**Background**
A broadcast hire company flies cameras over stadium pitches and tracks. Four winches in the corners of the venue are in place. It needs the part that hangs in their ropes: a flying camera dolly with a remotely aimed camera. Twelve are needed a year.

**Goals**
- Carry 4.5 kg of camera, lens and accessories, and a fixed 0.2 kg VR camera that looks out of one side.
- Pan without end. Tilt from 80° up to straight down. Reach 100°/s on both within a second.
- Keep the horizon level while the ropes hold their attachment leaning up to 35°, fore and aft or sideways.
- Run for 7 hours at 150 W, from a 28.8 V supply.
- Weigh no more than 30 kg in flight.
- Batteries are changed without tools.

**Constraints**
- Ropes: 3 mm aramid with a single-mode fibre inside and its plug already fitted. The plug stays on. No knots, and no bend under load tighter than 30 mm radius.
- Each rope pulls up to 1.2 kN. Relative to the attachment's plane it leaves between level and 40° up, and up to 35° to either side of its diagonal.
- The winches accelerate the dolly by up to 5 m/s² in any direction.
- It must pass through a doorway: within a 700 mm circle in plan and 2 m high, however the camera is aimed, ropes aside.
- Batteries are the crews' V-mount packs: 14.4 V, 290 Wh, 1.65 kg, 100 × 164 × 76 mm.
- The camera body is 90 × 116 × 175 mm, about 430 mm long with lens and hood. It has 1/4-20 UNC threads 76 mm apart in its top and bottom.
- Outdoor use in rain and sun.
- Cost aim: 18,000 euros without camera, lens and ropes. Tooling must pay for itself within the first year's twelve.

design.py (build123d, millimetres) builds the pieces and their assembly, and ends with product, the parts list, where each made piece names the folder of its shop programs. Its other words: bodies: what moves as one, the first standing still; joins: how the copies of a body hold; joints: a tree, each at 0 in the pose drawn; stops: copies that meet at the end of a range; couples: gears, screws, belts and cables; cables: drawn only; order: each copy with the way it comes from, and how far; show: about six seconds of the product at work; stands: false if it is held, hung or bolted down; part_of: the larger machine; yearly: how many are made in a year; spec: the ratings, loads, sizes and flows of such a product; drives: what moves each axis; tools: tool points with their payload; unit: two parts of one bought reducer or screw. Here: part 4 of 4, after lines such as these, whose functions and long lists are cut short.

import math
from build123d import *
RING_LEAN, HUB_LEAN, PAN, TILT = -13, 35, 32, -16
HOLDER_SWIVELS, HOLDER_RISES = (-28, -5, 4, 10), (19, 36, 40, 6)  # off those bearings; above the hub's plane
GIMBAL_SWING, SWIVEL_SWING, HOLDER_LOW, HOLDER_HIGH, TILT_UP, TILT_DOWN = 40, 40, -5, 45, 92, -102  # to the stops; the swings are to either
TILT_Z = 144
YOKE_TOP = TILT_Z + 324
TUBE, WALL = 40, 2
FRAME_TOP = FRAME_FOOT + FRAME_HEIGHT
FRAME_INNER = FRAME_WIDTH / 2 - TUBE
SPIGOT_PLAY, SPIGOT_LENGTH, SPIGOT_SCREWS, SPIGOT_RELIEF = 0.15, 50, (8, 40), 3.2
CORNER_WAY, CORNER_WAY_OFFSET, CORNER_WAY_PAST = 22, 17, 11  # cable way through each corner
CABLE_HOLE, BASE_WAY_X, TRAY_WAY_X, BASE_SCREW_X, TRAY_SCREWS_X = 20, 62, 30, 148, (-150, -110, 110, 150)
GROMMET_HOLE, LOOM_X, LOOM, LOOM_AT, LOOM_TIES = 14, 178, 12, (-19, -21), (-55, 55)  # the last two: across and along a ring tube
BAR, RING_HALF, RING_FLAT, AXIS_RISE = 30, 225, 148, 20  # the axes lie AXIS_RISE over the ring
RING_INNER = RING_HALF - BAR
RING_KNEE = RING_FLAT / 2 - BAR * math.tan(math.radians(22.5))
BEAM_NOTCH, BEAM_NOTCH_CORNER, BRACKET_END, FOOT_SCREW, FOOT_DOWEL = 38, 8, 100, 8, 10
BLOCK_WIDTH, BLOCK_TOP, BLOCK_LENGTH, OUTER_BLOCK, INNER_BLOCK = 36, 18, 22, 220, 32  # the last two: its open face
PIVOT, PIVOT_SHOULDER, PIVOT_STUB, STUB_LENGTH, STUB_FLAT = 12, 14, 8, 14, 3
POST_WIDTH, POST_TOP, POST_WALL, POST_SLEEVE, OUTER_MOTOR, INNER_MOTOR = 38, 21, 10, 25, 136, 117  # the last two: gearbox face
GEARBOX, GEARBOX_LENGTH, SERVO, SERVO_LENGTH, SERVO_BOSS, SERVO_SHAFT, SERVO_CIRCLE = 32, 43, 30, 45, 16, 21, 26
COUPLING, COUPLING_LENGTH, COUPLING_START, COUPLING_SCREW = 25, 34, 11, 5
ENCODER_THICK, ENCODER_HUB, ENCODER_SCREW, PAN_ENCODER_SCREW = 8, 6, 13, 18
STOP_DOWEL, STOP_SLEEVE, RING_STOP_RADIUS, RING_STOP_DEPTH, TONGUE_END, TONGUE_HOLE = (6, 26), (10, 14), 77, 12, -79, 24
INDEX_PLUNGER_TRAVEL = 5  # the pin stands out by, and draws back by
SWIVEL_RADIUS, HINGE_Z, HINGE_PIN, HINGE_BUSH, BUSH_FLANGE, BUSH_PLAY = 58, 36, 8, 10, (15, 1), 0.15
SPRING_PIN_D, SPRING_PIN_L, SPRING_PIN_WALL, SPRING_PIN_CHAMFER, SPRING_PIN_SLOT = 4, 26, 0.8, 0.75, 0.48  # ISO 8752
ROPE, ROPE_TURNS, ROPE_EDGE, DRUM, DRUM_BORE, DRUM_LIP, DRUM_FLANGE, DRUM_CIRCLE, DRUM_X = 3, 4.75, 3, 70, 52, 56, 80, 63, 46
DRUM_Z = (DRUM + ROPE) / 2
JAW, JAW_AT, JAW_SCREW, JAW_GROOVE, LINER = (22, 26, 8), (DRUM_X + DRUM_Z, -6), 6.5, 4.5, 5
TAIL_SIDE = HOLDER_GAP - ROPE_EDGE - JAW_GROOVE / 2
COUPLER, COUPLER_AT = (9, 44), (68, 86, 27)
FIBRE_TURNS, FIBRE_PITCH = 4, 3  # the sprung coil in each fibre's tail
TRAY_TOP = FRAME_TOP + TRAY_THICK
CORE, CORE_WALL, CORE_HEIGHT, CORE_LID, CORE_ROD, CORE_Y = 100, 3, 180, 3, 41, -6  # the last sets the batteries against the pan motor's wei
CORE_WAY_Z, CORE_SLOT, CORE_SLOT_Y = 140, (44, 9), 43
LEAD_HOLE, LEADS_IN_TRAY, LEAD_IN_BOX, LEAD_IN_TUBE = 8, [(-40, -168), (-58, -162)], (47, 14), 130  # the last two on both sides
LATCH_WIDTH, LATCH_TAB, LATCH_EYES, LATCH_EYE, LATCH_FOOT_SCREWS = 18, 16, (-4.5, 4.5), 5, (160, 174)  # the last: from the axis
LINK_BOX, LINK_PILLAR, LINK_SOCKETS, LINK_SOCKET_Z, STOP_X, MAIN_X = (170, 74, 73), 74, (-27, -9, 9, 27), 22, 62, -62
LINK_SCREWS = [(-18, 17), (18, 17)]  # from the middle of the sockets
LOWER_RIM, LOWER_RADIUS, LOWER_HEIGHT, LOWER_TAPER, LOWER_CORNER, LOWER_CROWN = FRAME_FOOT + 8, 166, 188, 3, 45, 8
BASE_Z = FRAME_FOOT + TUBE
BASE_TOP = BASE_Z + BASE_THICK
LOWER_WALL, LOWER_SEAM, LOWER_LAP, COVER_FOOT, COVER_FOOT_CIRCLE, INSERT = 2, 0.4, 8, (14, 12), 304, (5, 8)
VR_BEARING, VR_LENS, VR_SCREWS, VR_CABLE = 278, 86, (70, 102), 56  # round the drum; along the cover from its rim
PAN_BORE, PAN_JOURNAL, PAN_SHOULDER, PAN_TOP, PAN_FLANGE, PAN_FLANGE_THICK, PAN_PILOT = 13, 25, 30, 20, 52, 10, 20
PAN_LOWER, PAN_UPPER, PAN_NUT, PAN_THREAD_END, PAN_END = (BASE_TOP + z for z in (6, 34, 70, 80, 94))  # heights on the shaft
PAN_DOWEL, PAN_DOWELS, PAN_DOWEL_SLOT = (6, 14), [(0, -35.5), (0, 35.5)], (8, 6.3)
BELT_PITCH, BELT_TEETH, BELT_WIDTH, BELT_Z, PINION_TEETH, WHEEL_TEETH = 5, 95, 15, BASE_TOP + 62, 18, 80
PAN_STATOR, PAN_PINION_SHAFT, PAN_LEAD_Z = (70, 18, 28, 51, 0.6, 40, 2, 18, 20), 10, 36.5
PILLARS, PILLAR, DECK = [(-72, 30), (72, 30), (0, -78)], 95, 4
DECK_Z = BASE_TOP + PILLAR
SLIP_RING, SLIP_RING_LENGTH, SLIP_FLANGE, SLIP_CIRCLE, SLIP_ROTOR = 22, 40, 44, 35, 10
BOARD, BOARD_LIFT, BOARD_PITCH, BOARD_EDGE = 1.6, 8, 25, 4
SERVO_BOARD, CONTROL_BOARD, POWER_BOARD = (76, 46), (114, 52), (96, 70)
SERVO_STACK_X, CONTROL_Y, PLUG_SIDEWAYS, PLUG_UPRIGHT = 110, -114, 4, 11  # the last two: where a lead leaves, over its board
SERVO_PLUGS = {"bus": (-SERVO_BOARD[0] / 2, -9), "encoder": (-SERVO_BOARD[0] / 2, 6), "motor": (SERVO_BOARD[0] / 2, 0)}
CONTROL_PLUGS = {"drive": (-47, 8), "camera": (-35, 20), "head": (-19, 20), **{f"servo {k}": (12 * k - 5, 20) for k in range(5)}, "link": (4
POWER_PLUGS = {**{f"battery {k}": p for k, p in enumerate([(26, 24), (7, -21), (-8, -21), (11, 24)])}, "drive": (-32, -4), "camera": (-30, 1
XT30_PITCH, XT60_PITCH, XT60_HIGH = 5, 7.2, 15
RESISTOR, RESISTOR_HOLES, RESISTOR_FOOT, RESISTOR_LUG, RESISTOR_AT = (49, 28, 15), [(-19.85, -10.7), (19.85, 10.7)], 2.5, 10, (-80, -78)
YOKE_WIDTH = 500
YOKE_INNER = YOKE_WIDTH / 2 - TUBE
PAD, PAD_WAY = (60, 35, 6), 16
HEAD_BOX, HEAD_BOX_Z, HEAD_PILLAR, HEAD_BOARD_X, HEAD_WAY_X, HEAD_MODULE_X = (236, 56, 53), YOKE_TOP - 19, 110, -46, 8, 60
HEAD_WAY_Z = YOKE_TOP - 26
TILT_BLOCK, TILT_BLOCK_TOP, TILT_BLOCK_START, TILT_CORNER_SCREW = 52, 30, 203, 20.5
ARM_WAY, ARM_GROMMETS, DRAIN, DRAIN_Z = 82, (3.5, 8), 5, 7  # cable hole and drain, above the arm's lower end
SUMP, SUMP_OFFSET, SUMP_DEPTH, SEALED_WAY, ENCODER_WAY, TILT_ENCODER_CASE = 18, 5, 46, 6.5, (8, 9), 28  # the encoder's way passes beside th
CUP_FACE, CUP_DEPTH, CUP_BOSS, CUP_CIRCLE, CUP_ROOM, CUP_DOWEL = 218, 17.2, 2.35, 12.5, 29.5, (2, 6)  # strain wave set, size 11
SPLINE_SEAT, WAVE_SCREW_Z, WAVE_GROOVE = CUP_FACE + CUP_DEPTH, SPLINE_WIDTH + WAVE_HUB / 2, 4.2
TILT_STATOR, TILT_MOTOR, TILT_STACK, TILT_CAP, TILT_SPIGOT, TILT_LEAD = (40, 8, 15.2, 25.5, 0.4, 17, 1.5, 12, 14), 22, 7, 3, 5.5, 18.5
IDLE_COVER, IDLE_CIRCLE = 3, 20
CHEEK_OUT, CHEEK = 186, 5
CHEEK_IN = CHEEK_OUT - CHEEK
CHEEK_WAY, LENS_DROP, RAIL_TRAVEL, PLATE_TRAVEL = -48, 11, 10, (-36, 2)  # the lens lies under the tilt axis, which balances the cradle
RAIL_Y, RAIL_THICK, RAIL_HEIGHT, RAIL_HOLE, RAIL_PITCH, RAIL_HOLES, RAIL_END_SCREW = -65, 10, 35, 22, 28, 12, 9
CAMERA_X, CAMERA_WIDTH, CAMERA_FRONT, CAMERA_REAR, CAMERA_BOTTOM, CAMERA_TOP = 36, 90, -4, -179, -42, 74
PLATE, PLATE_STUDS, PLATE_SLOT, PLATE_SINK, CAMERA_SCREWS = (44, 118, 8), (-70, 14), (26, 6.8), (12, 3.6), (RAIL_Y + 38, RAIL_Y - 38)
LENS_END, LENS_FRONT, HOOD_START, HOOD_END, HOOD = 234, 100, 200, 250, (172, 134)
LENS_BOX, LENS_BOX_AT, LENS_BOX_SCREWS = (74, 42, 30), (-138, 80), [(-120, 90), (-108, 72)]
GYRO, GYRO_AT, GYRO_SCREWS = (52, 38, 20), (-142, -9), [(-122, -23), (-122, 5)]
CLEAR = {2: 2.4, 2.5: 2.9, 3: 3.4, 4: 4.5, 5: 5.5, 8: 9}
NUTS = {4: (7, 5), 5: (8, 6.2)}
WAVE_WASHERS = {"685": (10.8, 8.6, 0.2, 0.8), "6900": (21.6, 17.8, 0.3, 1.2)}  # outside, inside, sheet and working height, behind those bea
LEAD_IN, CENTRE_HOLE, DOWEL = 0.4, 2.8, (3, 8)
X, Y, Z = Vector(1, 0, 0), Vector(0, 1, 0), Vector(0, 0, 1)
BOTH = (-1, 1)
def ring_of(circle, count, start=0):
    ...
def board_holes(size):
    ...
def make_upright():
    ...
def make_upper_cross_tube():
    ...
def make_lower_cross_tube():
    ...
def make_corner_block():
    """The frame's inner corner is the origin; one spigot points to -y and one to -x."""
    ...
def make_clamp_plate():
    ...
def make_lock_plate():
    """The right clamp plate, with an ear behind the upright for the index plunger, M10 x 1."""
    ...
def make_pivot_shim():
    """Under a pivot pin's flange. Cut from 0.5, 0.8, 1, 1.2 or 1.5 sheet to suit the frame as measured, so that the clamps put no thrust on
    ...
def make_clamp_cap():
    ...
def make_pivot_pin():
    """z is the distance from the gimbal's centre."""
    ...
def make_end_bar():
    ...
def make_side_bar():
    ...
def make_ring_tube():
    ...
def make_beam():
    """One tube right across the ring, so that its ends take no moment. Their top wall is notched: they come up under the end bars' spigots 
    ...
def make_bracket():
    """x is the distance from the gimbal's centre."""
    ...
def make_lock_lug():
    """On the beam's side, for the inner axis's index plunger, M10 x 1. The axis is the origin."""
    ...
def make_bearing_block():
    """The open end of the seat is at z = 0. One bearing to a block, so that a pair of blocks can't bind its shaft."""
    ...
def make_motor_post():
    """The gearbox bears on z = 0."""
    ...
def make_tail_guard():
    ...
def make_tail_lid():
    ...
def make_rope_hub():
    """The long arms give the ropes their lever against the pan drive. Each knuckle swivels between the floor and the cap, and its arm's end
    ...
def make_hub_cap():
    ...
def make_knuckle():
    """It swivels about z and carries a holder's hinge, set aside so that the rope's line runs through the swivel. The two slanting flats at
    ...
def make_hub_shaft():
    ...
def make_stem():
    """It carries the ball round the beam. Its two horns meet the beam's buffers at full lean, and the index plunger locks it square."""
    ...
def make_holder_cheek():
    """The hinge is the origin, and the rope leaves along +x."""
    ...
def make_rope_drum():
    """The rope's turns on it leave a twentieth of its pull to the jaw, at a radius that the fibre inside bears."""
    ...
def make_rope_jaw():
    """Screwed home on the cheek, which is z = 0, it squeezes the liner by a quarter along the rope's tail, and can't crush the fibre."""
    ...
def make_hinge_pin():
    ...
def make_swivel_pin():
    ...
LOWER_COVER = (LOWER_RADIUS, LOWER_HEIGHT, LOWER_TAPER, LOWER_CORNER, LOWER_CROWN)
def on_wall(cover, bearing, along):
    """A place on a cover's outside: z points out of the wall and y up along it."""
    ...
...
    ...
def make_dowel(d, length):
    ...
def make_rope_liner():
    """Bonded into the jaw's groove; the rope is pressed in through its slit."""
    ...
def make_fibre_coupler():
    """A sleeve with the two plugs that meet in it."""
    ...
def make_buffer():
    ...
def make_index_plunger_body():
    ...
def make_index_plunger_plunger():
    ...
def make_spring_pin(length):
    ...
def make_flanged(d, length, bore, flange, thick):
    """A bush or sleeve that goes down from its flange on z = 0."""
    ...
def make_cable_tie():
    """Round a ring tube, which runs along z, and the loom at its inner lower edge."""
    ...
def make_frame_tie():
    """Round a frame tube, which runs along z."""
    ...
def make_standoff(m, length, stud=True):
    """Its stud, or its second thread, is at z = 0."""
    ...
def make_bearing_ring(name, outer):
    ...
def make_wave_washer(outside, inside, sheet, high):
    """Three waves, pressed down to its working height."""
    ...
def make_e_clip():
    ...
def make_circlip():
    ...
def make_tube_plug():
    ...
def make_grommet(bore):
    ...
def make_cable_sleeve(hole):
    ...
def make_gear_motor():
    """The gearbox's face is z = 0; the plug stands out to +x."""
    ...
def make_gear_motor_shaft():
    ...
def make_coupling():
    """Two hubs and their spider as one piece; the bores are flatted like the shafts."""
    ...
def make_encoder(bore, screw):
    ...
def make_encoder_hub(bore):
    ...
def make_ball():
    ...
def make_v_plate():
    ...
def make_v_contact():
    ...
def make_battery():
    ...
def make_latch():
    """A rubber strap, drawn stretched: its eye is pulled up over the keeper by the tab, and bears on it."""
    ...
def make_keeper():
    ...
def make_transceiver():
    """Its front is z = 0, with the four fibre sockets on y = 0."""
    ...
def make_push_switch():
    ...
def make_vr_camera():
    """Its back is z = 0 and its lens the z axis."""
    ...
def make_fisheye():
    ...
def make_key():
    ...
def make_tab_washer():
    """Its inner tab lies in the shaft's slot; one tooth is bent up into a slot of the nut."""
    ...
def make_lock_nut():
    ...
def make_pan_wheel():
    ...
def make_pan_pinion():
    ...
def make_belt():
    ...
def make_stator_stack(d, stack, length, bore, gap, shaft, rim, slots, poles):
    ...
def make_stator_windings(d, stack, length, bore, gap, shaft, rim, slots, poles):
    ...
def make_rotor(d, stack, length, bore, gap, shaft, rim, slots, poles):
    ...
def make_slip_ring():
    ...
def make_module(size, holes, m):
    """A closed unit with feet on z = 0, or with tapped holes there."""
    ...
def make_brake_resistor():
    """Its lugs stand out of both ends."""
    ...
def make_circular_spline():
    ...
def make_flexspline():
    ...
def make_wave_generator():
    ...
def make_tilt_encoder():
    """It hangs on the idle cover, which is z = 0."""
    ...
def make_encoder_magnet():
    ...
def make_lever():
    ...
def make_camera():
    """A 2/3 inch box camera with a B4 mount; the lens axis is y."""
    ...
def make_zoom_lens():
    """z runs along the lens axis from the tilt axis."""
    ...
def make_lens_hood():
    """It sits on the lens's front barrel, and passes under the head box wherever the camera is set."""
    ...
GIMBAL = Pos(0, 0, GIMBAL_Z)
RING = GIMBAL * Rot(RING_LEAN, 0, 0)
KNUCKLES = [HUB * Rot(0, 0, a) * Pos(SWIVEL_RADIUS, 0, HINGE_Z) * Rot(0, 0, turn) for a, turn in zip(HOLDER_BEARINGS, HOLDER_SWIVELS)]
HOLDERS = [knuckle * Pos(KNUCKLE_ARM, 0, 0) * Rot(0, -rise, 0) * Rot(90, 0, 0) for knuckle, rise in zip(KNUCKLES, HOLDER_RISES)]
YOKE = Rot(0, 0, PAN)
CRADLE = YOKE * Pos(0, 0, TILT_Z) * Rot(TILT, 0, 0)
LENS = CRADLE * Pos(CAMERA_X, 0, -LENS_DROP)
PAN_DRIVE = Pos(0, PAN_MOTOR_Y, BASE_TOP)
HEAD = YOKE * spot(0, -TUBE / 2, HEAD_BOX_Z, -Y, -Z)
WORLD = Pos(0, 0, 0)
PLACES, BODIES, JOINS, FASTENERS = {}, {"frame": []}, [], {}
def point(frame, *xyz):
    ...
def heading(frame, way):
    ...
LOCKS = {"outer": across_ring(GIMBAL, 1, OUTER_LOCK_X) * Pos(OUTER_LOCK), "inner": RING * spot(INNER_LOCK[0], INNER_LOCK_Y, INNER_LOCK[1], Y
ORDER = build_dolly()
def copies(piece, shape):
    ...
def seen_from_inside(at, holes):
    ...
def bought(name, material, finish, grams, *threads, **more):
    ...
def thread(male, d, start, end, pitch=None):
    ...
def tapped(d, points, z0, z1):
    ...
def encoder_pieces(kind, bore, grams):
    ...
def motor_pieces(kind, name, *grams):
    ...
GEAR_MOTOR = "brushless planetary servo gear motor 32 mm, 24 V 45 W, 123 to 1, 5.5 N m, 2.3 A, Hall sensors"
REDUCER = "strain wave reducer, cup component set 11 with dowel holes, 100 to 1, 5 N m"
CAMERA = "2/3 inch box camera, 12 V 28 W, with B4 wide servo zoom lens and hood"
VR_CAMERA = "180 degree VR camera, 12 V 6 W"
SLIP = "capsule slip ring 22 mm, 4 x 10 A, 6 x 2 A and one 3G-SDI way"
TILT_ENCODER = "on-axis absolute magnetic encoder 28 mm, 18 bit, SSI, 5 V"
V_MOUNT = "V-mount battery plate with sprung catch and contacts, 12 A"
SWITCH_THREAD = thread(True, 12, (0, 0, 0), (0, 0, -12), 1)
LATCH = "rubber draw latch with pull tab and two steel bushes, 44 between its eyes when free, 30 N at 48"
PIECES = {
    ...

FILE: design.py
    "Gear motor": bought(GEAR_MOTOR, "steel and aluminium", "dark grey steel", 335, *tapped(3, ring_of(SERVO_CIRCLE, 4), 0, -7)),
    "Gear motor shaft": bought(GEAR_MOTOR, "stainless steel 420", "steel", 11),
    "Coupling": bought("backlash-free jaw coupling size 12, 25 x 34, steel hubs with D-bores 8, 9 N m", "steel", "blackened steel", 80,
                       *[thread(False, 4, (0, COUPLING / 2, z), (0, STUB_FLAT, z)) for z in (COUPLING_SCREW, COUPLING_LENGTH - COUPLING_SCREW)]),
    **encoder_pieces("Gimbal", PIVOT, 14), **encoder_pieces("Pan", PAN_TOP, 22),
    **motor_pieces("Pan", "frameless torque motor 70 x 18, bore 40, 1.25 N m, 24 V 2.4 A winding, Hall sensors", 161, 113, 112),
    **motor_pieces("Tilt", "frameless torque motor 40 x 8, bore 17, 0.1 N m, 24 V 2.7 A, Hall sensors", 37, 24, 22),
    "Circular spline": bought(REDUCER, "cast iron", "grey steel", 25),
    "Flexspline": bought(REDUCER, "alloy steel", "bright steel", 10, flexible=True),
    "Wave generator": bought(REDUCER, "bearing steel", "bright steel", 15, *[thread(False, 2, (6.25 * x, 6.25 * y, WAVE_SCREW_Z), (2.5 * x, 2.5 * y, WAVE_SCREW_Z)) for x, y in ((1, 0), (0, 1))]),
    "Tilt encoder": bought(TILT_ENCODER, "aluminium", "aluminium", 28, *tapped(2.5, ring_of(IDLE_CIRCLE, 6), 0, -7)),
    "Tilt encoder magnet": bought(TILT_ENCODER, "aluminium", "nickel", 3),
    "Pan wheel": bought("timing pulley HTD 5M, 80 teeth, 15 mm belt, bore 25, keyway 8 x 3.3", "aluminium", "aluminium", 215),
    "Pan pinion": bought("timing pulley HTD 5M, 18 teeth, 15 mm belt, bore 10", "aluminium", "aluminium", 30, thread(False, 4, (0, 10, BELT_WIDTH / 2 + 6.5), (0, 5, BELT_WIDTH / 2 + 6.5))),
    "Pan belt": bought("timing belt round-tooth 5 mm, 15 wide, endless, 475 long, 95 teeth", "rubber", "black rubber", 27, flexible=True),
    "Slip ring": bought(SLIP, "PBT-GF30", "black plastic", 35), "Slip ring rotor": bought(SLIP, "PBT-GF30", "black plastic", 10),
    "Brake resistor": bought("wire-wound resistor in an aluminium housing, 6.8 ohm 50 W, 250 W for 5 s", "aluminium", "#c8a040 anodised", 32),
    "V-mount plate": bought(V_MOUNT, "PA6-GF30", "black plastic", 147), "V-mount contact": bought(V_MOUNT, "brass", "brass", 1.2),
    "Battery": bought("V-mount lithium-ion battery 14.4 V 290 Wh, 12 A, with protection circuit and thermistor", "PC-ABS", "dark grey plastic", 1650),
    "Rubber latch": bought(LATCH, "rubber EPDM", "black rubber", 6), "Latch bush": bought(LATCH, "stainless steel 304", "stainless steel", 0.8),
    "Keeper": bought("mushroom keeper stud M4", "stainless steel 304", "stainless steel", 5, thread(True, 4, (0, 0, 0), (0, 0, -8))),
    "Fibre transceiver": bought("fibre transceiver for two 3G-SDI channels and a two-way RS-485 data channel, four single-mode ST sockets, 12 V 6 W", "aluminium", "aluminium", 190, *tapped(3, LINK_SCREWS, 0, -7)),
    "Main switch": bought("latching push switch 12 mm, 36 V 2 A, IP67", "stainless steel 304", "stainless steel", 10, SWITCH_THREAD),
    "Stop button": bought("latching stop button 12 mm, opens when pushed, 36 V 2 A, IP67", "stainless steel 304", "red plastic", 10, SWITCH_THREAD),
    "VR camera": bought(VR_CAMERA, "aluminium", "grey paint", 170, *tapped(4, [(0, z - VR_LENS) for z in VR_SCREWS], 0, 9)),
    "Fisheye lens": bought(VR_CAMERA, "glass", "gloss black plastic", 30),
    "Camera converter": bought("potted DC converter 18 to 36 V in, 12 V 60 W out", "aluminium", "aluminium", 90),
    "Lens box": bought("lens and camera remote interface, CAN, 9 to 36 V 2 W", "aluminium", "black paint", 120, *tapped(4, seen_from_inside(LENS_BOX_AT, LENS_BOX_SCREWS), 0, 8)),
    "Gyro sensor": bought("three-axis gyro and accelerometer unit, CAN, 9 to 36 V 1 W", "aluminium", "black paint", 55, *tapped(4, seen_from_inside(GYRO_AT, GYRO_SCREWS), 0, 8)),
    "Clamping lever": bought("upright clamping lever with stud M5 x 42", "PA6-GF30", "black plastic", 14, thread(True, 5, (0, 0, -20), (0, 0, 0.5 - RAIL_HEIGHT - PLATE[2]))),
    "Camera screw": bought("button head camera screw 1/4-20 UNC x 3/8 in", "stainless steel 304", "stainless steel", 3.5, thread(True, 6.35, (0, 0, 0), (0, 0, -9.5), 1.27)),
    "Camera": bought(CAMERA, "magnesium", "#3a3d42 paint", 1700, *[thread(False, 6.35, (0, y, z), (0, y, z - 7 * s), 1.27) for y in CAMERA_SCREWS for s, z in zip(BOTH, (CAMERA_BOTTOM, CAMERA_TOP))]),
    "Zoom lens": bought(CAMERA, "aluminium", "black paint", 1700),
    "Front glass": bought(CAMERA, "glass", "#16202c gloss plastic", 150),
    "Lens hood": bought(CAMERA, "rubber", "black rubber", 110),
}

# ---- Ropes and cables

RUBBER = "black rubber"
ABOVE_TRAY, ABOVE_BASE, UNDER_YOKE, UNDER_LINK = Pos(0, 0, TRAY_TOP), Pos(0, 0, BASE_TOP), YOKE * Pos(0, 0, YOKE_TOP), Pos(0, 0, FRAME_TOP - TUBE - LINK_BOX[2])
TILT_AXIS, IN_CORE, PAIR = YOKE * Pos(0, 0, TILT_Z), ABOVE_TRAY * Pos(0, CORE_Y, 0), ("black plastic", "red plastic")


def via(body, frame, *points, shift=(0, 0, 0)):
    return [(body, (frame * Pos(Vector(p) + shift)).position) for p in points]


def cable(d, finish, *runs):
    """Straight from point to point, with each corner rounded to a little over three diameters."""
    bodies, p = zip(*[stop for run in runs for stop in run])
    legs = [b - a for a, b in zip(p, p[1:])]
    want = [0, *(3.3 * d * math.tan(math.radians(a.get_angle(b)) / 2) + 1 for a, b in zip(legs, legs[1:])), 0]
    room = [min(1, (leg.length - 0.5) / (a + b)) for leg, a, b in zip(legs, want, want[1:])]
    cut = [0, *(w * min(a, b) for w, a, b in zip(want[1:], room, room[1:])), 0]
    through = []
    for k, leg in enumerate(legs):
        way = leg.normalized()
        for body, at in ((bodies[k], p[k] + way * cut[k]), (bodies[k + 1], p[k + 1] - way * cut[k + 1])):
            through.append([body, [round(v, 2) for v in at], [round(v, 3) for v in way]])
    return {"d": d, "finish": finish, "through": through}


def threaded(d, finish, *runs):
    """Runs of (body, frame, [(point, heading), ...])."""
    return {"d": d, "finish": finish, "through": [[body, point(frame, *p), heading(frame, Vector(way).normalized())] for body, frame, stops in runs for p, way in stops]}


ROPE_END = JAW_AT[1] - JAW[1] / 2 - 6


def rope(k):
    """From the winch straight onto the drum, in line with hinge and swivel; round it, and down through the jaw."""
    stops, count = [((DRUM_X + 690, 0, 0), -X)], round(8 * ROPE_TURNS)
    for n in range(count + 1):
        c, s = math.cos(n * math.pi / 4), math.sin(n * math.pi / 4)
        stops.append(((DRUM_X - DRUM_Z * s, DRUM_Z - DRUM_Z * c, TAIL_SIDE * n / count), (-c, s, 0)))
    return threaded(ROPE, "#34343a plastic", (f"holder {k + 1}", HOLDERS[k], stops + [((JAW_AT[0], ROPE_END, TAIL_SIDE), -Y)]))


def fibre(k):
    """The fibre leaves a rope's tail in a bow of radius 12, rises beside the drum to its coupler, and hangs in a coil and a loose loop up to its socket. The coil draws out as the hub leans."""
    x, side, (u, v, w), r = LINK_SOCKETS[(0, 3, 2, 1)[k]], (-1, 1, 1, -1)[k], COUPLER_AT, 12
    bow = [((JAW_AT[0], ROPE_END, TAIL_SIDE), -Y), ((JAW_AT[0], ROPE_END - r, TAIL_SIDE + r), Z), ((JAW_AT[0], ROPE_END, TAIL_SIDE + 2 * r), Y)]
    plugs = [((u, v + s * COUPLER[1] / 2, w), Y) for s in BOTH]
    coil = [((u - r + r * c, v + COUPLER[1] + r * s, w - FIBRE_PITCH * n / 4), (-s, c, 0)) for n, (c, s) in enumerate(ring_of(2, 4) * FIBRE_TURNS + [(1, 0)])]
    socket = [((20 + side * 35, -70, -70), (-side * 0.2, -0.3, 1)), ((x, -75, LINK_SOCKET_Z - 20), Z), ((x, -55, LINK_SOCKET_Z), Y), ((x, -LINK_BOX[1] / 2 - 4, LINK_SOCKET_Z), Y)]
    return threaded(1.6, "#e6dccb plastic", (f"holder {k + 1}", HOLDERS[k], bow + plugs + coil), ("frame", UNDER_LINK, socket))


def from_power_board(plug, x, y, aside=0, high=PLUG_UPRIGHT):
    """Up from a plug, over the board's edge and down at (x, y) of the core."""
    board, (u, v) = CORE_HEIGHT + CORE_LID + BOARD_LIFT + BOARD, POWER_PLUGS[plug]
    return via("frame", IN_CORE, (u + aside, v, board + high), (u + aside, v, board + high + 25), (x, y, board + high + 25))


def to_control_board(plug, height=40, aside=0, high=PLUG_UPRIGHT):
    x, y = CONTROL_PLUGS[plug]
    return via("frame", ABOVE_BASE, (x, y + CONTROL_Y + aside, height), (x, y + CONTROL_Y + aside, BOARD_LIFT + BOARD + high))


def from_servo_board(k, plug, out=16):
    """Board 0 drives the pan and 1 to 4 the gimbal; 5 is in the head box."""
    board = HEAD * Pos(0, HEAD_BOARD_X, 0) * Rot(0, 0, -90) if k == 5 else ABOVE_BASE * SERVO_STACKS[k > 0] * Pos(0, 0, max(k - 1, 0) * (BOARD_PITCH + BOARD))
    (x, y), z = SERVO_PLUGS[plug], BOARD_LIFT + BOARD + PLUG_SIDEWAYS
    return via("yoke" if k == 5 else "frame", board, (x, y, z), (x + math.copysign(out, x), y, z))


def down_the_upright(s, y, start=TRAY_WAY_X):
    """Along the upper cross tube, down an upright and back along the lower one."""
    x, top, low = s * (FRAME_INNER + CORNER_WAY_OFFSET), FRAME_TOP - TUBE + CORNER_WAY_OFFSET, BASE_Z - CORNER_WAY_OFFSET
    return via("frame", WORLD, (s * start, y, top), (x, y, top), (x, y, low), (s * BASE_WAY_X - 4 * (s > 0), y, low))


def upper_leads():
    slot, leads, (x12, z12) = CORE_SLOT_Y - 0.5, [], LEAD_IN_BOX
    for k, (x, y, lane, side) in enumerate([(CORE / 2, 0, 14, 1), (-2.5, CORE / 2, -4, -1), (-CORE / 2, 0, -14, -1), (2.5, -CORE / 2, 4, 1)]):
        for s, finish in zip(BOTH, PAIR):
            aside = 1.6 * s
            at = (lane + aside, side * slot)
            way = [at, (at[0], aside), (x, aside)] if y == 0 else [at, (x + aside, y)]
            leads.append(cable(3, finish, from_power_board(f"battery {k}", *at, s * XT30_PITCH / 2), via("frame", IN_CORE, *[(*p, CORE_WAY_Z) for p in way])))
    for s, finish in zip(BOTH, PAIR):
        pin, lane, y = s * XT60_PITCH / 2, 2 * s - 14, 2 * s - 2.5
        leads.append(cable(3.6, finish, from_power_board("drive", lane, slot, pin, XT60_HIGH), via("frame", IN_CORE, (lane, slot, 110)), via("frame", ABOVE_TRAY, (-TRAY_WAY_X, y, 40)), down_the_upright(-1, y),
                           via("frame", ABOVE_BASE, (-BASE_WAY_X, y, 40), (2 * s - 52, -66, 50)), to_control_board("drive", 50, pin, XT60_HIGH)))
        leads.append(cable(2.2, finish, from_power_board("12 V", 1.2 * s - 68, -64, 1.2 * s),
                           via("frame", ABOVE_TRAY, (-68, -70, 24), (-62, -150, 24), (*LEADS_IN_TRAY[0], 24), (*LEADS_IN_TRAY[0], -30), (-22, -125, -62), shift=(1.2 * s, 0, 0)),
                           via("frame", UNDER_LINK, (8 - x12, -72, z12), (-x12, -50, z12), (-x12, -20, z12), (-38, -20, z12), shift=(0, 0, 1.2 * s))))
    leads.append(cable(4, "grey plastic", from_power_board("camera", -80, -58),
                       via("frame", ABOVE_TRAY, (-80, -64, 34), (-84, -140, 34), (*LEADS_IN_TRAY[1], 34), (*LEADS_IN_TRAY[1], -22), (-100, -128, -26), (-134, -76, -40), (-LEAD_IN_TUBE, -26, -66), (-LEAD_IN_TUBE, 0, -66), (-LEAD_IN_TUBE, 0, -30)),
                       down_the_upright(-1, 4, LEAD_IN_TUBE + 30), via("frame", ABOVE_BASE, (-BASE_WAY_X, 4, 34), (-44, -62, 42)), to_control_board("camera", 42)))
    for plug, s, x, lane in (("main", -1, MAIN_X, 12), ("stop", 1, STOP_X, 17)):
        leads.append(cable(3, RUBBER, from_power_board(plug, lane, -slot), via("frame", IN_CORE, (lane, -slot, 110)), via("frame", ABOVE_TRAY, (s * (TRAY_WAY_X - 2), 4.5, 30)),
                           via("frame", UNDER_LINK, (s * (TRAY_WAY_X - 2), 4.5, 57), (x, 18, 57), (x, 18, LINK_SOCKET_Z), (x, 26 - LINK_BOX[1] / 2, LINK_SOCKET_Z))))
    return leads


def lower_leads():
    top, camera = DECK_Z + DECK + SLIP_RING_LENGTH - BASE_TOP, Pos(0, 0, LOWER_RIM) * on_wall(LOWER_COVER, VR_BEARING, VR_CABLE)
    link = lambda y: via("frame", UNDER_LINK, (TRAY_WAY_X, y, 46)) + down_the_upright(1, y) + via("frame", ABOVE_BASE, (BASE_WAY_X - 4, y, 26))
    x, z = LEAD_IN_BOX
    round_the_box = via("frame", UNDER_LINK, (38, -20, z), (x, -20, z), (x, -54, z), (x + 12, -66, z + 4), (98, -48, -4), (LEAD_IN_TUBE, 0, 34), (LEAD_IN_TUBE, 0, LINK_BOX[2] + 9))
    leads = [
        cable(4, RUBBER, link(0), via("frame", ABOVE_BASE, (54, -66, 40)), to_control_board("link")),
        cable(3, RUBBER, link(3.7), via("frame", ABOVE_BASE, (48, -60, 30), (48, -60, top + 12), (4, 0, top + 12), (4, 0, top))),
        cable(3, "white plastic", round_the_box, down_the_upright(1, -3.7, LEAD_IN_TUBE + 16), via("frame", ABOVE_BASE, (BASE_WAY_X - 4, -3.7, 26), (68, -80, 26), (62, -130, 26)), via("frame", camera, (1.6, 0, -16), (1.6, 0, 0))),
        cable(3, RUBBER, to_control_board("VR", 36)[::-1], via("frame", ABOVE_BASE, (-12, -143, 36)), via("frame", camera, (-22, 0, -13), (-1.6, 0, -13), (-1.6, 0, 0))),
        cable(4, RUBBER, via("frame", ABOVE_BASE, (-3, 0, top), (-3, 0, top + 15)), to_control_board("head", top + 8)),
        cable(3.5, RUBBER, from_servo_board(0, "bus"), via("frame", ABOVE_BASE, (-119, 54, 44), (-100, -60, 56)), to_control_board("servo 0", 56)),
        cable(3.5, RUBBER, from_servo_board(0, "motor"), via("frame", ABOVE_BASE, (-82, -54, 30), (-82, PAN_MOTOR_Y, PAN_LEAD_Z), (-PAN_STATOR[0] / 2, PAN_MOTOR_Y, PAN_LEAD_Z))),
        cable(2.5, RUBBER, from_servo_board(0, "encoder"), via("frame", ABOVE_BASE, (-104, 54, PILLAR - 6), (-60, 0, PILLAR - 5), (-PAN_ENCODER_SCREW - 4, 0, PILLAR - 5))),
    ]
    for s, finish in zip(BOTH, PAIR):
        lug = RESISTOR[0] / 2 + RESISTOR_LUG
        leads.append(cable(2.2, finish, to_control_board("brake", 34 + 3 * s, 1.5 * s)[::-1], via("frame", ABOVE_BASE * RESISTOR_PLACE, (s * lug, 0, 34 + 3 * s), (s * lug, 0, RESISTOR[2] / 2 + 1))))
    for k in range(1, 5):
        height = 42 + 8 * (4 - k) if k < 3 else 42 + 16 * (k - 2) + 16
        leads.append(cable(3.5, RUBBER, from_servo_board(k, "bus", 16 + 4 * (4 - k)), via("frame", ABOVE_BASE, (84, -86, height)), to_control_board(f"servo {k}", height)))
    return leads


def gimbal_leads():
    """One loom out of the lower cross tube. It hangs in a bow, meets the ring right under the outer axis, and parts there."""
    low, edge, knee, plug, motor_back = -AXIS_RISE - BAR - 6, RING_INNER - 6, RING_KNEE + 0.5, SERVO / 2 + 1, GEARBOX_LENGTH + SERVO_LENGTH - 19
    front, rear = [(edge, -knee, low), (knee, -edge, low)], [(edge, knee, low), (knee, edge, low)]
    outer, inner, encoder_y = OUTER_MOTOR - motor_back, INNER_MOTOR + motor_back, INNER_BLOCK + BLOCK_LENGTH + ENCODER_THICK / 2
    under = lambda s: [(s * (BRACKET_END - 8), 0, low), (s * (BRACKET_END - 12), 0, -38), (s * outer, 0, -30), (s * outer, 0, -plug)]
    branches = [
        (1, "motor", front + [(-knee, -edge, low), (-edge, -knee, low), (-BRACKET_END - 30, 0, low)], under(-1)),
        (2, "motor", [(BRACKET_END + 30, 0, low)], under(1)),
        (3, "motor", front + [(-36, -inner, low)], [(-36, -inner, 0), (-plug, -inner, 0)]),
        (4, "motor", rear + [(36, inner - 2, low + 30)], [(36, inner, 0), (plug, inner, 0)]),
        (2, "encoder", [(edge, 36, low), (edge, 36, low + 30)], [(RING_INNER - 3, 36, 0), (RING_INNER - 3, ENCODER_SCREW + 4, 0)]),
        (4, "encoder", rear + [(24, edge - 20, low), (20, encoder_y + 26, low)], [(19, encoder_y, low + 8), (19, encoder_y, -26), (27, encoder_y, -8), (ENCODER_SCREW + 4, encoder_y, -8)]),
    ]
    lanes, leads = [(-1.8, -1.8), (1.8, -1.8), (1.8, 1.8), (-1.8, 1.8), (0, -4.1), (0, 4.1)], []
    for (k, kind, along, end), (u, v) in zip(branches, lanes):
        s = 1 if kind == "motor" else -1
        leads.append(cable(3.5 if kind == "motor" else 2.5, RUBBER, from_servo_board(k, kind, 14 + 4 * k),
                           via("frame", ABOVE_BASE, (86, s * 62, 14), (60, s * 44, 14), (BASE_WAY_X + 2, 0, 14), (BASE_WAY_X + 2, 0, -30), (LOOM_X, 0, -30), (LOOM_X, 0, 36), (186, 22, 80), (190, 84, 165), shift=(u, v, u)),
                           via("ring", RING, (edge, 10, low - 46), (edge, 10, low), *along, shift=(u, v, u)), via("ring", RING, *end)))
    return leads


def head_leads():
    rotor, way, box, x = DECK_Z + DECK - 13 - YOKE_TOP, HEAD_WAY_Z - YOKE_TOP, HEAD_BOX_Z - YOKE_TOP, YOKE_INNER + CORNER_WAY_OFFSET
    grommet, arm, motor = TILT_BLOCK_TOP + ARM_WAY, YOKE_INNER + TUBE / 2, YOKE_WIDTH / 2 + TILT_LEAD - 1
    converter, rear, sealed = -TUBE / 2 - BOARD_LIFT - 16, CAMERA_REAR + 2, YOKE_WIDTH / 2 - ENCODER_WAY[1]
    shaft = lambda u, v: via("yoke", UNDER_YOKE, (u, v, rotor), (u, v, way))
    bridge = lambda s, y: via("yoke", UNDER_YOKE, (s * x, y, CORNER_WAY_OFFSET - TUBE))
    hole = lambda u, z: via("yoke", UNDER_YOKE, (HEAD_WAY_X + u, -60, way + z), (HEAD_WAY_X + u, 0, way + z))

    def to_cradle(u, z):
        """Out of the right arm, in a slack loop round the tilt shaft, and in through the cheek."""
        return (bridge(1, u) + via("yoke", TILT_AXIS, (arm, 0, grommet), (arm, -46, grommet), (CHEEK_OUT + 16, -78, grommet - 34), shift=(u, 0, z))
                + via("cradle", CRADLE, (CHEEK_OUT + 12, -76, -62), (CHEEK_OUT + 11, CHEEK_WAY + 10, -34), (CHEEK_OUT + 11, CHEEK_WAY, 0), (CHEEK_IN - 26, CHEEK_WAY, 0), shift=(0, u, z)))
    return [
        cable(3.5, RUBBER, shaft(-2, -2), via("yoke", UNDER_YOKE, (HEAD_WAY_X + 6, -48, way - 4), (HEAD_WAY_X + 8, -66, box + 12)), from_servo_board(5, "bus")[::-1]),
        cable(3.5, RUBBER, shaft(2, -2), via("yoke", UNDER_YOKE, (HEAD_WAY_X + 4, -62, way + 4), (HEAD_MODULE_X - 20, -62, box), (HEAD_MODULE_X - 20, converter, box))),
        cable(3.5, RUBBER, from_servo_board(5, "motor", 14), via("yoke", UNDER_YOKE, (HEAD_BOARD_X - 52, -60, box)), hole(-3, -5), bridge(-1, 0),
              via("yoke", TILT_AXIS, (-arm, 0, grommet), (-arm, -46, grommet), (-204, -56, grommet - 34), (-204, -56, 10), (-236, -62, -30), (-motor, -54, 0), (-motor, -TILT_STATOR[0] / 2, 0))),
        cable(3.5, RUBBER, from_servo_board(5, "encoder", 12), via("yoke", UNDER_YOKE, (HEAD_WAY_X - 4, 6, way), (x - 2, 4, CORNER_WAY_OFFSET - TUBE - 2), (x - 2, 4, -TUBE - SPIGOT_LENGTH - 20)),
              via("yoke", TILT_AXIS, (sealed, ENCODER_WAY[0], grommet + 30), (sealed, ENCODER_WAY[0], math.sqrt(TILT_ENCODER_CASE ** 2 / 4 - ENCODER_WAY[0] ** 2)))),
        cable(3.5, RUBBER, via("yoke", UNDER_YOKE, (HEAD_MODULE_X + 20, converter, box), (HEAD_MODULE_X + 20, -62, box - 8)), hole(3, -5), to_cradle(-1.6, -1.1),
              via("cradle", LENS, (94, -120, -44), (74, rear - 30, -64), (22, rear - 36, -18), (22, rear - 8, -18))),
        cable(3, RUBBER, shaft(2, 2), to_cradle(1.8, -1.1),
              via("cradle", LENS, (86, -120, -44), (80, -134, -104), (66, -134, -148), (40, -138, -164), (24, -144, -140), (44, -166, -96), (34, rear - 30, -56), (-4, rear - 36, -22), (-4, rear - 14, -22))),
        cable(3, RUBBER, shaft(-2, 2), to_cradle(0.3, 1.8), via("cradle", CRADLE, (CHEEK_IN - 40, GYRO_AT[0] + 40, GYRO_AT[1]), (CHEEK_IN - 40, *GYRO_AT), (CHEEK_IN - GYRO[2], *GYRO_AT))),
        cable(3, RUBBER, via("cradle", CRADLE, (CHEEK_IN - 10, GYRO_AT[0] - 12, GYRO_AT[1] + GYRO[1] / 2), (CHEEK_IN - 10, GYRO_AT[0] - 12, 45), (CHEEK_IN - 12, GYRO_AT[0] - 18, LENS_BOX_AT[1] - LENS_BOX[1] / 2))),
        cable(4, "#e8e2cf plastic", via("cradle", LENS, (35, rear - 9, 18), (80, rear - 12, 6), (100, rear - 4, -34), (100, -160, -70), (90, -140, -40)),
              via("cradle", CRADLE, (CHEEK_IN - LENS_BOX[2] - 25, *LENS_BOX_AT), (CHEEK_IN - LENS_BOX[2], *LENS_BOX_AT))),
        cable(6, "#6a2f9a plastic", via("cradle", LENS, (-CAMERA_WIDTH / 2, -40, -32), (-70, -40, -32), (-66, 20, 44), (-10, 56, 56), (50, 56, 56), (54, 56, 33))),
    ]


# Supply: four 14.4 V packs, two in series and two such strings in parallel, give 28.8 V and 24 A to the power board, each string through an ideal diode. Each pack has two 1.5 mm2 cores with an XT30 plug.
# Camera rail, 28.8 V 3 A, fused at 4 A: the main switch closes it. The grey lead takes it to the control board; it feeds, through the slip ring, the camera converter (12 V 5 A, to camera and lens), the gyro sensor and the lens box.
# Drive rail, 28.8 V 12 A and 19 A at peak, fused at 20 A: it follows the camera rail, and the stop button cuts it. Two 2.5 mm2 cores with XT60 plugs take it to the control board, which hands it, with CAN and a 5 A fuse each, to six servo boards.
# The control board's chopper holds that rail under 34.8 V with the brake resistor, which then takes 178 W; both levelling axes give back 157 W at most.
# 12 V, 2 A, from the power board: the fibre transceiver by the thin red and black pair. The control board makes its own 3.3 V, and 12 V for the VR camera, from the camera rail.
# Each servo board gives 3 A, and 6 A at peak. Board 0: pan motor (5 A peak) and pan encoder. Boards 1 to 4: gear motors 1 to 4 (3.2 A peak) by the loom; board 2 reads the outer gimbal's encoder and board 4 the inner one's.
# Servo board 5, in the head box: tilt motor (5 A peak) and tilt encoder. Each motor's lead carries its Hall sensors too. No axis has a brake: the cradle is balanced, and the gimbal is locked by hand.
# The pan is ramped over a second, one period of the frame's swing in its ropes, so that it leaves none behind.
# Signals: a fibre in each rope ends at the transceiver, which has a lead from its RS-485 channel to the control board and a video lead to each camera.
CABLES = [*map(rope, range(4)), *map(fibre, range(4)), *upper_leads(), *lower_leads(), *gimbal_leads(), *head_leads()]

if __name__ == "__main__":
    assembly = Compound(children=[
        *copies("Lower cross tube", make_lower_cross_tube()),  # Lower cross tube
        *copies("Corner block", make_corner_block()),  # Corner block
        *copies("Grommet", make_grommet(GROMMET_HOLE - 3)),  # Grommet
        *copies("Base", make_base()),  # Base
        *copies("Cable sleeve", make_cable_sleeve(CABLE_HOLE)),  # Cable sleeve
        *copies("Pan housing", make_pan_housing()),  # Pan housing
        *copies("Dowel 6x14", make_dowel(*PAN_DOWEL)),  # Dowel 6x14
        *copies("Bearing 7005 outer ring", make_bearing_ring("7005", outer=True)),  # Bearing 7005 outer ring
        *copies("Bearing 7005 inner ring", make_bearing_ring("7005", outer=False)),  # Bearing 7005 inner ring
        *copies("Pan spacer", make_pan_spacer()),  # Pan spacer
        *copies("Pan shaft", make_pan_shaft()),  # Pan shaft
        *copies("Key", make_key()),  # Key
        *copies("Pan wheel", make_pan_wheel()),  # Pan wheel
        *copies("Tab washer", make_tab_washer()),  # Tab washer
        *copies("Lock nut", make_lock_nut()),  # Lock nut
        *copies("Pan motor housing", make_pan_motor_housing()),  # Pan motor housing
        *copies("Bearing 6900 outer ring", make_bearing_ring("6900", outer=True)),  # Bearing 6900 outer ring
        *copies("Bearing 6900 inner ring", make_bearing_ring("6900", outer=False)),  # Bearing 6900 inner ring
        *copies("Pan rotor shaft", make_pan_rotor_shaft()),  # Pan rotor shaft
        *copies("Pan stator", make_stator_stack(*PAN_STATOR)),  # Pan stator
        *copies("Pan windings", make_stator_windings(*PAN_STATOR)),  # Pan windings
        *copies("Pan rotor", make_rotor(*PAN_STATOR)),  # Pan rotor
        *copies("Pan wave washer", make_wave_washer(*WAVE_WASHERS["6900"])),  # Pan wave washer
        *copies("Pan motor cap", make_pan_motor_cap()),  # Pan motor cap
        *copies("Pan pinion", make_pan_pinion()),  # Pan pinion
        *copies("Pan belt", make_belt()),  # Pan belt
        *copies("Pillar M4x95", make_standoff(4, 95)),  # Pillar M4x95
        *copies("Pan encoder", make_encoder(PAN_TOP, PAN_ENCODER_SCREW)),  # Pan encoder
        *copies("Pan encoder hub", make_encoder_hub(PAN_TOP)),  # Pan encoder hub
        *copies("Slip ring deck", make_slip_ring_deck()),  # Slip ring deck
        *copies("Slip ring", make_slip_ring()),  # Slip ring
        *copies("Slip ring rotor", make_rod(SLIP_ROTOR, -13, 12)),  # Slip ring rotor
        *copies("Rotor sleeve", make_rod(PAN_BORE + 0.3, -12.5, -5.5, SLIP_ROTOR - 0.2)),  # Rotor sleeve
        *copies("Standoff M3x8", make_standoff(3, 8)),  # Standoff M3x8
        *copies("Servo board", make_servo_board()),  # Servo board
        *copies("Standoff M3x25", make_standoff(3, 25)),  # Standoff M3x25
        *copies("Control board", make_control_board()),  # Control board
        *copies("Brake resistor", make_brake_resistor()),  # Brake resistor
        *copies("Lower cover", make_lower_cover()),  # Lower cover
        *copies("Rear cover", make_rear_cover()),  # Rear cover
        *copies("Insert M4", make_rod(INSERT[0], -INSERT[1], 0, 4)),  # Insert M4
        *copies("VR camera", make_vr_camera()),  # VR camera
        *copies("Fisheye lens", make_fisheye()),  # Fisheye lens
        *copies("Upright", make_upright()),  # Upright
        *copies("Upper cross tube", make_upper_cross_tube()),  # Upper cross tube
        *copies("End bar", make_end_bar()),  # End bar
        *copies("Ring tube", make_ring_tube()),  # Ring tube
        *copies("Beam", make_beam()),  # Beam
        *copies("Buffer", make_buffer()),  # Buffer
        *copies("Lock lug", make_lock_lug()),  # Lock lug
        *copies("Index plunger body", make_index_plunger_body()),  # Index plunger body
        *copies("Index plunger pin", make_index_plunger_plunger()),  # Index plunger pin
        *copies("Tube plug", make_tube_plug()),  # Tube plug
        *copies("Side bar", make_side_bar()),  # Side bar
        *copies("Bracket", make_bracket()),  # Bracket
        *copies("Dowel 3x8", make_dowel(*DOWEL)),  # Dowel 3x8
        *copies("Stop pin", make_dowel(*STOP_DOWEL)),  # Stop pin
        *copies("Stop sleeve", make_rod(STOP_SLEEVE[0], -STOP_SLEEVE[1], 0, STOP_DOWEL[0] - 0.3)),  # Stop sleeve
        *copies("Bearing block", make_bearing_block()),  # Bearing block
        *copies("Bearing 6001 outer ring", make_bearing_ring("6001", outer=True)),  # Bearing 6001 outer ring
        *copies("Bearing 6001 inner ring", make_bearing_ring("6001", outer=False)),  # Bearing 6001 inner ring
        *copies("Clamp plate", make_clamp_plate()),  # Clamp plate
        *copies("Lock plate", make_lock_plate()),  # Lock plate
        *copies("Pivot shim", make_pivot_shim()),  # Pivot shim
        *copies("Pivot pin", make_pivot_pin()),  # Pivot pin
        *copies("Coupling", make_coupling()),  # Coupling
        *copies("Motor post", make_motor_post()),  # Motor post
        *copies("Gear motor", make_gear_motor()),  # Gear motor
        *copies("Gear motor shaft", make_gear_motor_shaft()),  # Gear motor shaft
        *copies("Gimbal encoder", make_encoder(PIVOT, ENCODER_SCREW)),  # Gimbal encoder
        *copies("Gimbal encoder hub", make_encoder_hub(PIVOT)),  # Gimbal encoder hub
        *copies("Rope hub", make_rope_hub()),  # Rope hub
        *copies("Hub shaft", make_hub_shaft()),  # Hub shaft
        *copies("Spring pin", make_spring_pin(SPRING_PIN_L)),  # Spring pin
        *copies("Ring pin", make_spring_pin(BAR)),  # Ring pin
        *copies("Hub cap", make_hub_cap()),  # Hub cap
        *copies("Holder cheek", make_holder_cheek()),  # Holder cheek
        *copies("Rope drum", make_rope_drum()),  # Rope drum
        *copies("Rope jaw", make_rope_jaw()),  # Rope jaw
        *copies("Rope liner", make_rope_liner()),  # Rope liner
        *copies("Fibre coupler", make_fibre_coupler()),  # Fibre coupler

        *copies("Knuckle", make_knuckle()),  # Knuckle
        *copies("Swivel bush", make_flanged(HINGE_BUSH, 6.5, HINGE_PIN, *BUSH_FLANGE)),  # Swivel bush
        *copies("Hinge pin", make_hinge_pin()),  # Hinge pin
        *copies("E-clip", make_e_clip()),  # E-clip
        *copies("Swivel pin", make_swivel_pin()),  # Swivel pin
        *copies("Tail guard", make_tail_guard()),  # Tail guard
        *copies("Tail lid", make_tail_lid()),  # Tail lid
        *copies("Stem", make_stem()),  # Stem
        *copies("Ball", make_ball()),  # Ball
        *copies("Cable tie", make_cable_tie()),  # Cable tie
        *copies("Frame tie", make_frame_tie()),  # Frame tie
        *copies("Clamp cap", make_clamp_cap()),  # Clamp cap
        *copies("Tray", make_tray()),  # Tray
        *copies("Latch foot", make_latch_foot()),  # Latch foot
        *copies("Lead sleeve", make_cable_sleeve(LEAD_HOLE)),  # Lead sleeve
        *copies("Battery core", make_battery_core()),  # Battery core
        *copies("Core lid", make_core_lid()),  # Core lid
        *copies("Tie rod", make_rod(5, -200, 0)),  # Tie rod
        *copies("Nut M5", make_nut(5, *NUTS[5])),  # Nut M5
        *copies("Power board", make_power_board()),  # Power board
        *copies("V-mount plate", make_v_plate()),  # V-mount plate
        *copies("V-mount contact", make_v_contact()),  # V-mount contact
        *copies("Link box", make_link_box()),  # Link box
        *copies("Fibre transceiver", make_transceiver()),  # Fibre transceiver
        *copies("Main switch", make_push_switch()),  # Main switch
        *copies("Switch nut", make_nut(12, 18, 6)),  # Switch nut
        *copies("Stop button", make_push_switch()),  # Stop button
        *copies("Box pillar M4x70", make_standoff(4, 70, stud=False)),  # Box pillar M4x70
        *copies("Link box lid", make_link_box_lid()),  # Link box lid
        *copies("Battery", make_battery()),  # Battery
        *copies("Upper cover", make_upper_cover()),  # Upper cover
        *copies("Keeper", make_keeper()),  # Keeper
        *copies("Nut M4", make_nut(4, *NUTS[4])),  # Nut M4
        *copies("Rubber latch", make_latch()),  # Rubber latch
        *copies("Latch bush", make_flanged(LATCH_EYE, 6, CLEAR[3], 7.5, 1)),  # Latch bush
        *copies("Yoke bridge", make_yoke_bridge()),  # Yoke bridge
        *copies("Bridge pad", make_bridge_pad()),  # Bridge pad
        *copies("Pad sleeve", make_rod(PAD_WAY + 0.3, -WALL - 10, -WALL, PAN_BORE)),  # Pad sleeve
        *copies("Head box", make_head_box()),  # Head box
        *copies("Clinch standoff", make_rod(4.2, 0, BOARD_LIFT, 3)),  # Clinch standoff
        *copies("Camera converter", make_module((*SERVO_BOARD, 16), board_holes(SERVO_BOARD), 3)),  # Camera converter
        *copies("Box pillar M4x50", make_standoff(4, 50, stud=False)),  # Box pillar M4x50
        *copies("Head box lid", make_head_box_lid()),  # Head box lid
        *copies("Yoke arm", make_yoke_arm()),  # Yoke arm
        *copies("Left grommet", make_grommet(ARM_GROMMETS[0])),  # Left grommet
        *copies("Right grommet", make_grommet(ARM_GROMMETS[1])),  # Right grommet
        *copies("Tilt block", make_tilt_block()),  # Tilt block
        *copies("Idle block", make_idle_block()),  # Idle block
        *copies("Sealing sleeve", make_cable_sleeve(SEALED_WAY)),  # Sealing sleeve
        *copies("Bearing 6803 outer ring", make_bearing_ring("6803", outer=True)),  # Bearing 6803 outer ring
        *copies("Bearing 6803 inner ring", make_bearing_ring("6803", outer=False)),  # Bearing 6803 inner ring
        *copies("Tilt shaft", make_tilt_shaft()),  # Tilt shaft
        *copies("Circlip", make_circlip()),  # Circlip
        *copies("Dowel 2x6", make_dowel(*CUP_DOWEL)),  # Dowel 2x6
        *copies("Flexspline", make_flexspline()),  # Flexspline
        *copies("Circular spline", make_circular_spline()),  # Circular spline
        *copies("Tilt motor housing", make_tilt_motor_housing()),  # Tilt motor housing
        *copies("Bearing 685 outer ring", make_bearing_ring("685", outer=True)),  # Bearing 685 outer ring
        *copies("Bearing 685 inner ring", make_bearing_ring("685", outer=False)),  # Bearing 685 inner ring
        *copies("Tilt rotor shaft", make_tilt_rotor_shaft()),  # Tilt rotor shaft
        *copies("Tilt stator", make_stator_stack(*TILT_STATOR)),  # Tilt stator
        *copies("Tilt windings", make_stator_windings(*TILT_STATOR)),  # Tilt windings
        *copies("Tilt rotor", make_rotor(*TILT_STATOR)),  # Tilt rotor
        *copies("Tilt wave washer", make_wave_washer(*WAVE_WASHERS["685"])),  # Tilt wave washer
        *copies("Tilt motor cap", make_tilt_motor_cap()),  # Tilt motor cap
        *copies("Wave generator", make_wave_generator()),  # Wave generator
        *copies("Left cheek", make_left_cheek()),  # Left cheek
        *copies("Tilt encoder magnet", make_encoder_magnet()),  # Tilt encoder magnet
        *copies("Idle cover", make_idle_cover()),  # Idle cover
        *copies("Tilt encoder", make_tilt_encoder()),  # Tilt encoder
        *copies("Right cheek", make_right_cheek()),  # Right cheek
        *copies("Cradle rail", make_cradle_rail()),  # Cradle rail
        *copies("Lens box", make_module(LENS_BOX, seen_from_inside(LENS_BOX_AT, LENS_BOX_SCREWS), 4)),  # Lens box
        *copies("Gyro sensor", make_module(GYRO, seen_from_inside(GYRO_AT, GYRO_SCREWS), 4)),  # Gyro sensor
        *copies("Camera plate", make_camera_plate()),  # Camera plate
        *copies("Clamping lever", make_lever()),  # Clamping lever
        *copies("Camera", make_camera()),  # Camera
        *copies("Zoom lens", make_zoom_lens()),  # Zoom lens
        *copies("Front glass", make_rod(88, LENS_END - 6, LENS_END - 2)),  # Front glass
        *copies("Lens hood", make_lens_hood()),  # Lens hood
        *copies("Camera screw", make_button_screw(6.35, 9.5, (11.1, 3.3, 4))),  # Camera screw
        *copies("Button screw M2.5x8", make_button_screw(2.5, 8)),  # Button screw M2.5x8
        *copies("Button screw M3x10", make_button_screw(3, 10)),  # Button screw M3x10
        *copies("Button screw M3x30", make_button_screw(3, 30)),  # Button screw M3x30
        *copies("Button screw M3x6", make_button_screw(3, 6)),  # Button screw M3x6
        *copies("Button screw M4x10", make_button_screw(4, 10)),  # Button screw M4x10
        *copies("Button screw M3x12", make_button_screw(3, 12)),  # Button screw M3x12
        *copies("Button screw M5x16", make_button_screw(5, 16)),  # Button screw M5x16
        *copies("Button screw M5x8", make_button_screw(5, 8)),  # Button screw M5x8
        *copies("Button screw M8x16", make_button_screw(8, 16)),  # Button screw M8x16
        *copies("Cap screw M2.5x10", make_cap_screw(2.5, 10)),  # Cap screw M2.5x10
        *copies("Cap screw M2x8", make_cap_screw(2, 8)),  # Cap screw M2x8
        *copies("Cap screw M3x10", make_cap_screw(3, 10)),  # Cap screw M3x10
        *copies("Cap screw M3x12", make_cap_screw(3, 12)),  # Cap screw M3x12
        *copies("Cap screw M3x35", make_cap_screw(3, 35)),  # Cap screw M3x35
        *copies("Cap screw M3x8", make_cap_screw(3, 8)),  # Cap screw M3x8
        *copies("Cap screw M4x10", make_cap_screw(4, 10)),  # Cap screw M4x10
        *copies("Cap screw M4x12", make_cap_screw(4, 12)),  # Cap screw M4x12
        *copies("Cap screw M5x10", make_cap_screw(5, 10)),  # Cap screw M5x10
        *copies("Cap screw M5x12", make_cap_screw(5, 12)),  # Cap screw M5x12
        *copies("Cap screw M5x16", make_cap_screw(5, 16)),  # Cap screw M5x16
        *copies("Cap screw M5x30", make_cap_screw(5, 30)),  # Cap screw M5x30
        *copies("Cap screw M5x55", make_cap_screw(5, 55)),  # Cap screw M5x55
        *copies("Cap screw M6x8", make_cap_screw(6, 8)),  # Cap screw M6x8
        *copies("Set screw M2x3", make_set_screw(2, 3)),  # Set screw M2x3
        *copies("Set screw M3x4", make_set_screw(3, 4)),  # Set screw M3x4
        *copies("Set screw M4x8", make_set_screw(4, 8)),  # Set screw M4x8
    ])


def hinge(name, still, turning, frame, axis, **more):
    return {"name": name, "type": "hinge", "on": still, "moves": turning, "at": point(frame, 0, 0, 0), "axis": heading(frame, axis), **more}


def flying(hub, ring, pan, tilt, swivels, rises):
    ropes = {f"{name} {k + 1}": to - drawn for name, *angles in (("swivel", swivels, HOLDER_SWIVELS), ("rope", rises, HOLDER_RISES)) for k, (to, drawn) in enumerate(zip(*angles))}
    return {"move": {"inner gimbal": hub - HUB_LEAN, "outer gimbal": ring - RING_LEAN, "pan": pan, "tilt": tilt - TILT, **ropes}, "seconds": 1.5}


PAN_RATIO, ROPE_PULL = WHEEL_TEETH / PINION_TEETH, 1200
BY_ROPE = {"holds_by": "load"}  # its rope's pull sets it
SQUARE = {"outer": -RING_LEAN, "inner": -HUB_LEAN}  # both axes are locked there for rigging and for a change of camera, lens or batteries
LEVELLING = {"rated": 11, "peak": 15, "speed": 300}  # the sum of two gear motors, one at each end of the axis; "by" names only one

product = {
    "name": "Four-rope camera dolly",
    "yearly": 12,
    "part_of": "cable-suspended camera system, whose four winches stand in the corners of the venue",
    "pieces": PIECES,
    "bodies": BODIES,
    "joins": JOINS,
    "joints": [
        hinge("outer gimbal", "frame", "ring", GIMBAL, X, range=[-GIMBAL_SWING - RING_LEAN, GIMBAL_SWING - RING_LEAN]),
        hinge("inner gimbal", "ring", "hub", RING, Y, range=[-GIMBAL_SWING - HUB_LEAN, GIMBAL_SWING - HUB_LEAN]),
        *[hinge(f"swivel {k + 1}", "hub", f"knuckle {k + 1}", KNUCKLES[k], Z, range=[s * SWIVEL_SWING - turn for s in BOTH], **BY_ROPE) for k, turn in enumerate(HOLDER_SWIVELS)],
        *[hinge(f"rope {k + 1}", f"knuckle {k + 1}", f"holder {k + 1}", HOLDERS[k], Z, range=[HOLDER_LOW - rise, HOLDER_HIGH - rise], **BY_ROPE) for k, rise in enumerate(HOLDER_RISES)],
        *[hinge(f"{axis} lock", still, f"{axis} lock", LOCKS[axis], Z, type="slide", range=[-INDEX_PLUNGER_TRAVEL, 0], after={f"{axis} gimbal": SQUARE[axis]}) for axis, still in (("outer", "frame"), ("inner", "ring"))],
        hinge("pan", "frame", "yoke", Pos(0, 0, PAN_LOWER), Z),
        hinge("pan rotor", "frame", "pan rotor", PAN_DRIVE, Z),
        hinge("tilt", "yoke", "cradle", CRADLE, X, range=[TILT_DOWN - TILT, TILT_UP - TILT]),
        hinge("tilt rotor", "yoke", "tilt rotor", CRADLE * Pos(-YOKE_WIDTH / 2, 0, 0), X),
    ],
    "stops": [
        *[{"joint": "outer gimbal", "at": s * GIMBAL_SWING - RING_LEAN, "between": [f"Stop sleeve-{k}", "Lock plate-1"]} for s, k in zip(BOTH, (2, 1))],
        *[{"joint": "inner gimbal", "at": s * GIMBAL_SWING - HUB_LEAN, "between": ["Stem-1", f"Buffer-{k}"]} for s, k in zip(BOTH, (1, 2))],
        *[{"joint": "tilt", "at": end - TILT, "between": ["Cap screw M6x8-1", f"Stop sleeve-{k}"]} for end, k in ((TILT_DOWN, 5), (TILT_UP, 6))],
        *[{"joint": f"swivel {k + 1}", "at": s * SWIVEL_SWING - turn, "between": [f"Knuckle-{k + 1}", "Rope hub-1"]} for k, turn in enumerate(HOLDER_SWIVELS) for s in BOTH],
        *[{"joint": f"rope {k + 1}", "at": end - rise, "between": [f"Holder cheek-{2 * k + 1}", f"Spring pin-{k + 2}"]} for k, rise in enumerate(HOLDER_RISES) for end in (HOLDER_LOW, HOLDER_HIGH)],
    ],
    "couples": [
        {"follows": "pan rotor", "drive": "pan", "between": ["Pan pinion-1", "Pan wheel-1"], "belt": "Pan belt-1"},
        {"follows": "tilt rotor", "drive": "tilt", "ratio": -100, "between": ["Wave generator-1", "Flexspline-1"], "unit": True},
    ],
    "drives": [
        {"joint": "outer gimbal", "by": ["Gear motor-1", "Gear motor shaft-1"], **LEVELLING},
        {"joint": "inner gimbal", "by": ["Gear motor-3", "Gear motor shaft-3"], **LEVELLING},
        {"joint": "pan", "by": ["Pan stator-1", "Pan rotor-1"], "rated": round(1.25 * PAN_RATIO * 0.97, 1), "peak": 11, "speed": 120},
        {"joint": "tilt", "by": ["Tilt stator-1", "Tilt rotor-1"], "rated": 5, "peak": 11, "speed": 120},
    ],
    "tools": [{"on": "Camera plate-1", "at": point(LENS, 0, 0, 0), "payload_kg": 4.5}],
    "cables": CABLES,
    "order": ORDER,
    "show": [
        flying(0, 0, 100, 0, (0, 0, 0, 0), (22, 18, 15, 18)),
        flying(-25, 22, 200, -80, (10, -12, 12, -10), (35, 8, 8, 31)),
        flying(10, -28, 290, 30, (-15, 15, -15, 15), (16, 22, 23, 16)),
        flying(HUB_LEAN, RING_LEAN, 360, TILT, HOLDER_SWIVELS, HOLDER_RISES),
    ],
    "stands": False,
    "spec": {
        "grams": 30000, "size": [580, None, 1600],
        "volts": 28.8, "watts": 150, "run_hours": 7,
        "loads": [{"on": f"Rope drum-{k + 1}", "newtons": ROPE_PULL, "way": heading(holder, X), "at": point(holder, DRUM_X, 0, 0)} for k, holder in enumerate(HOLDERS)],
    },
}
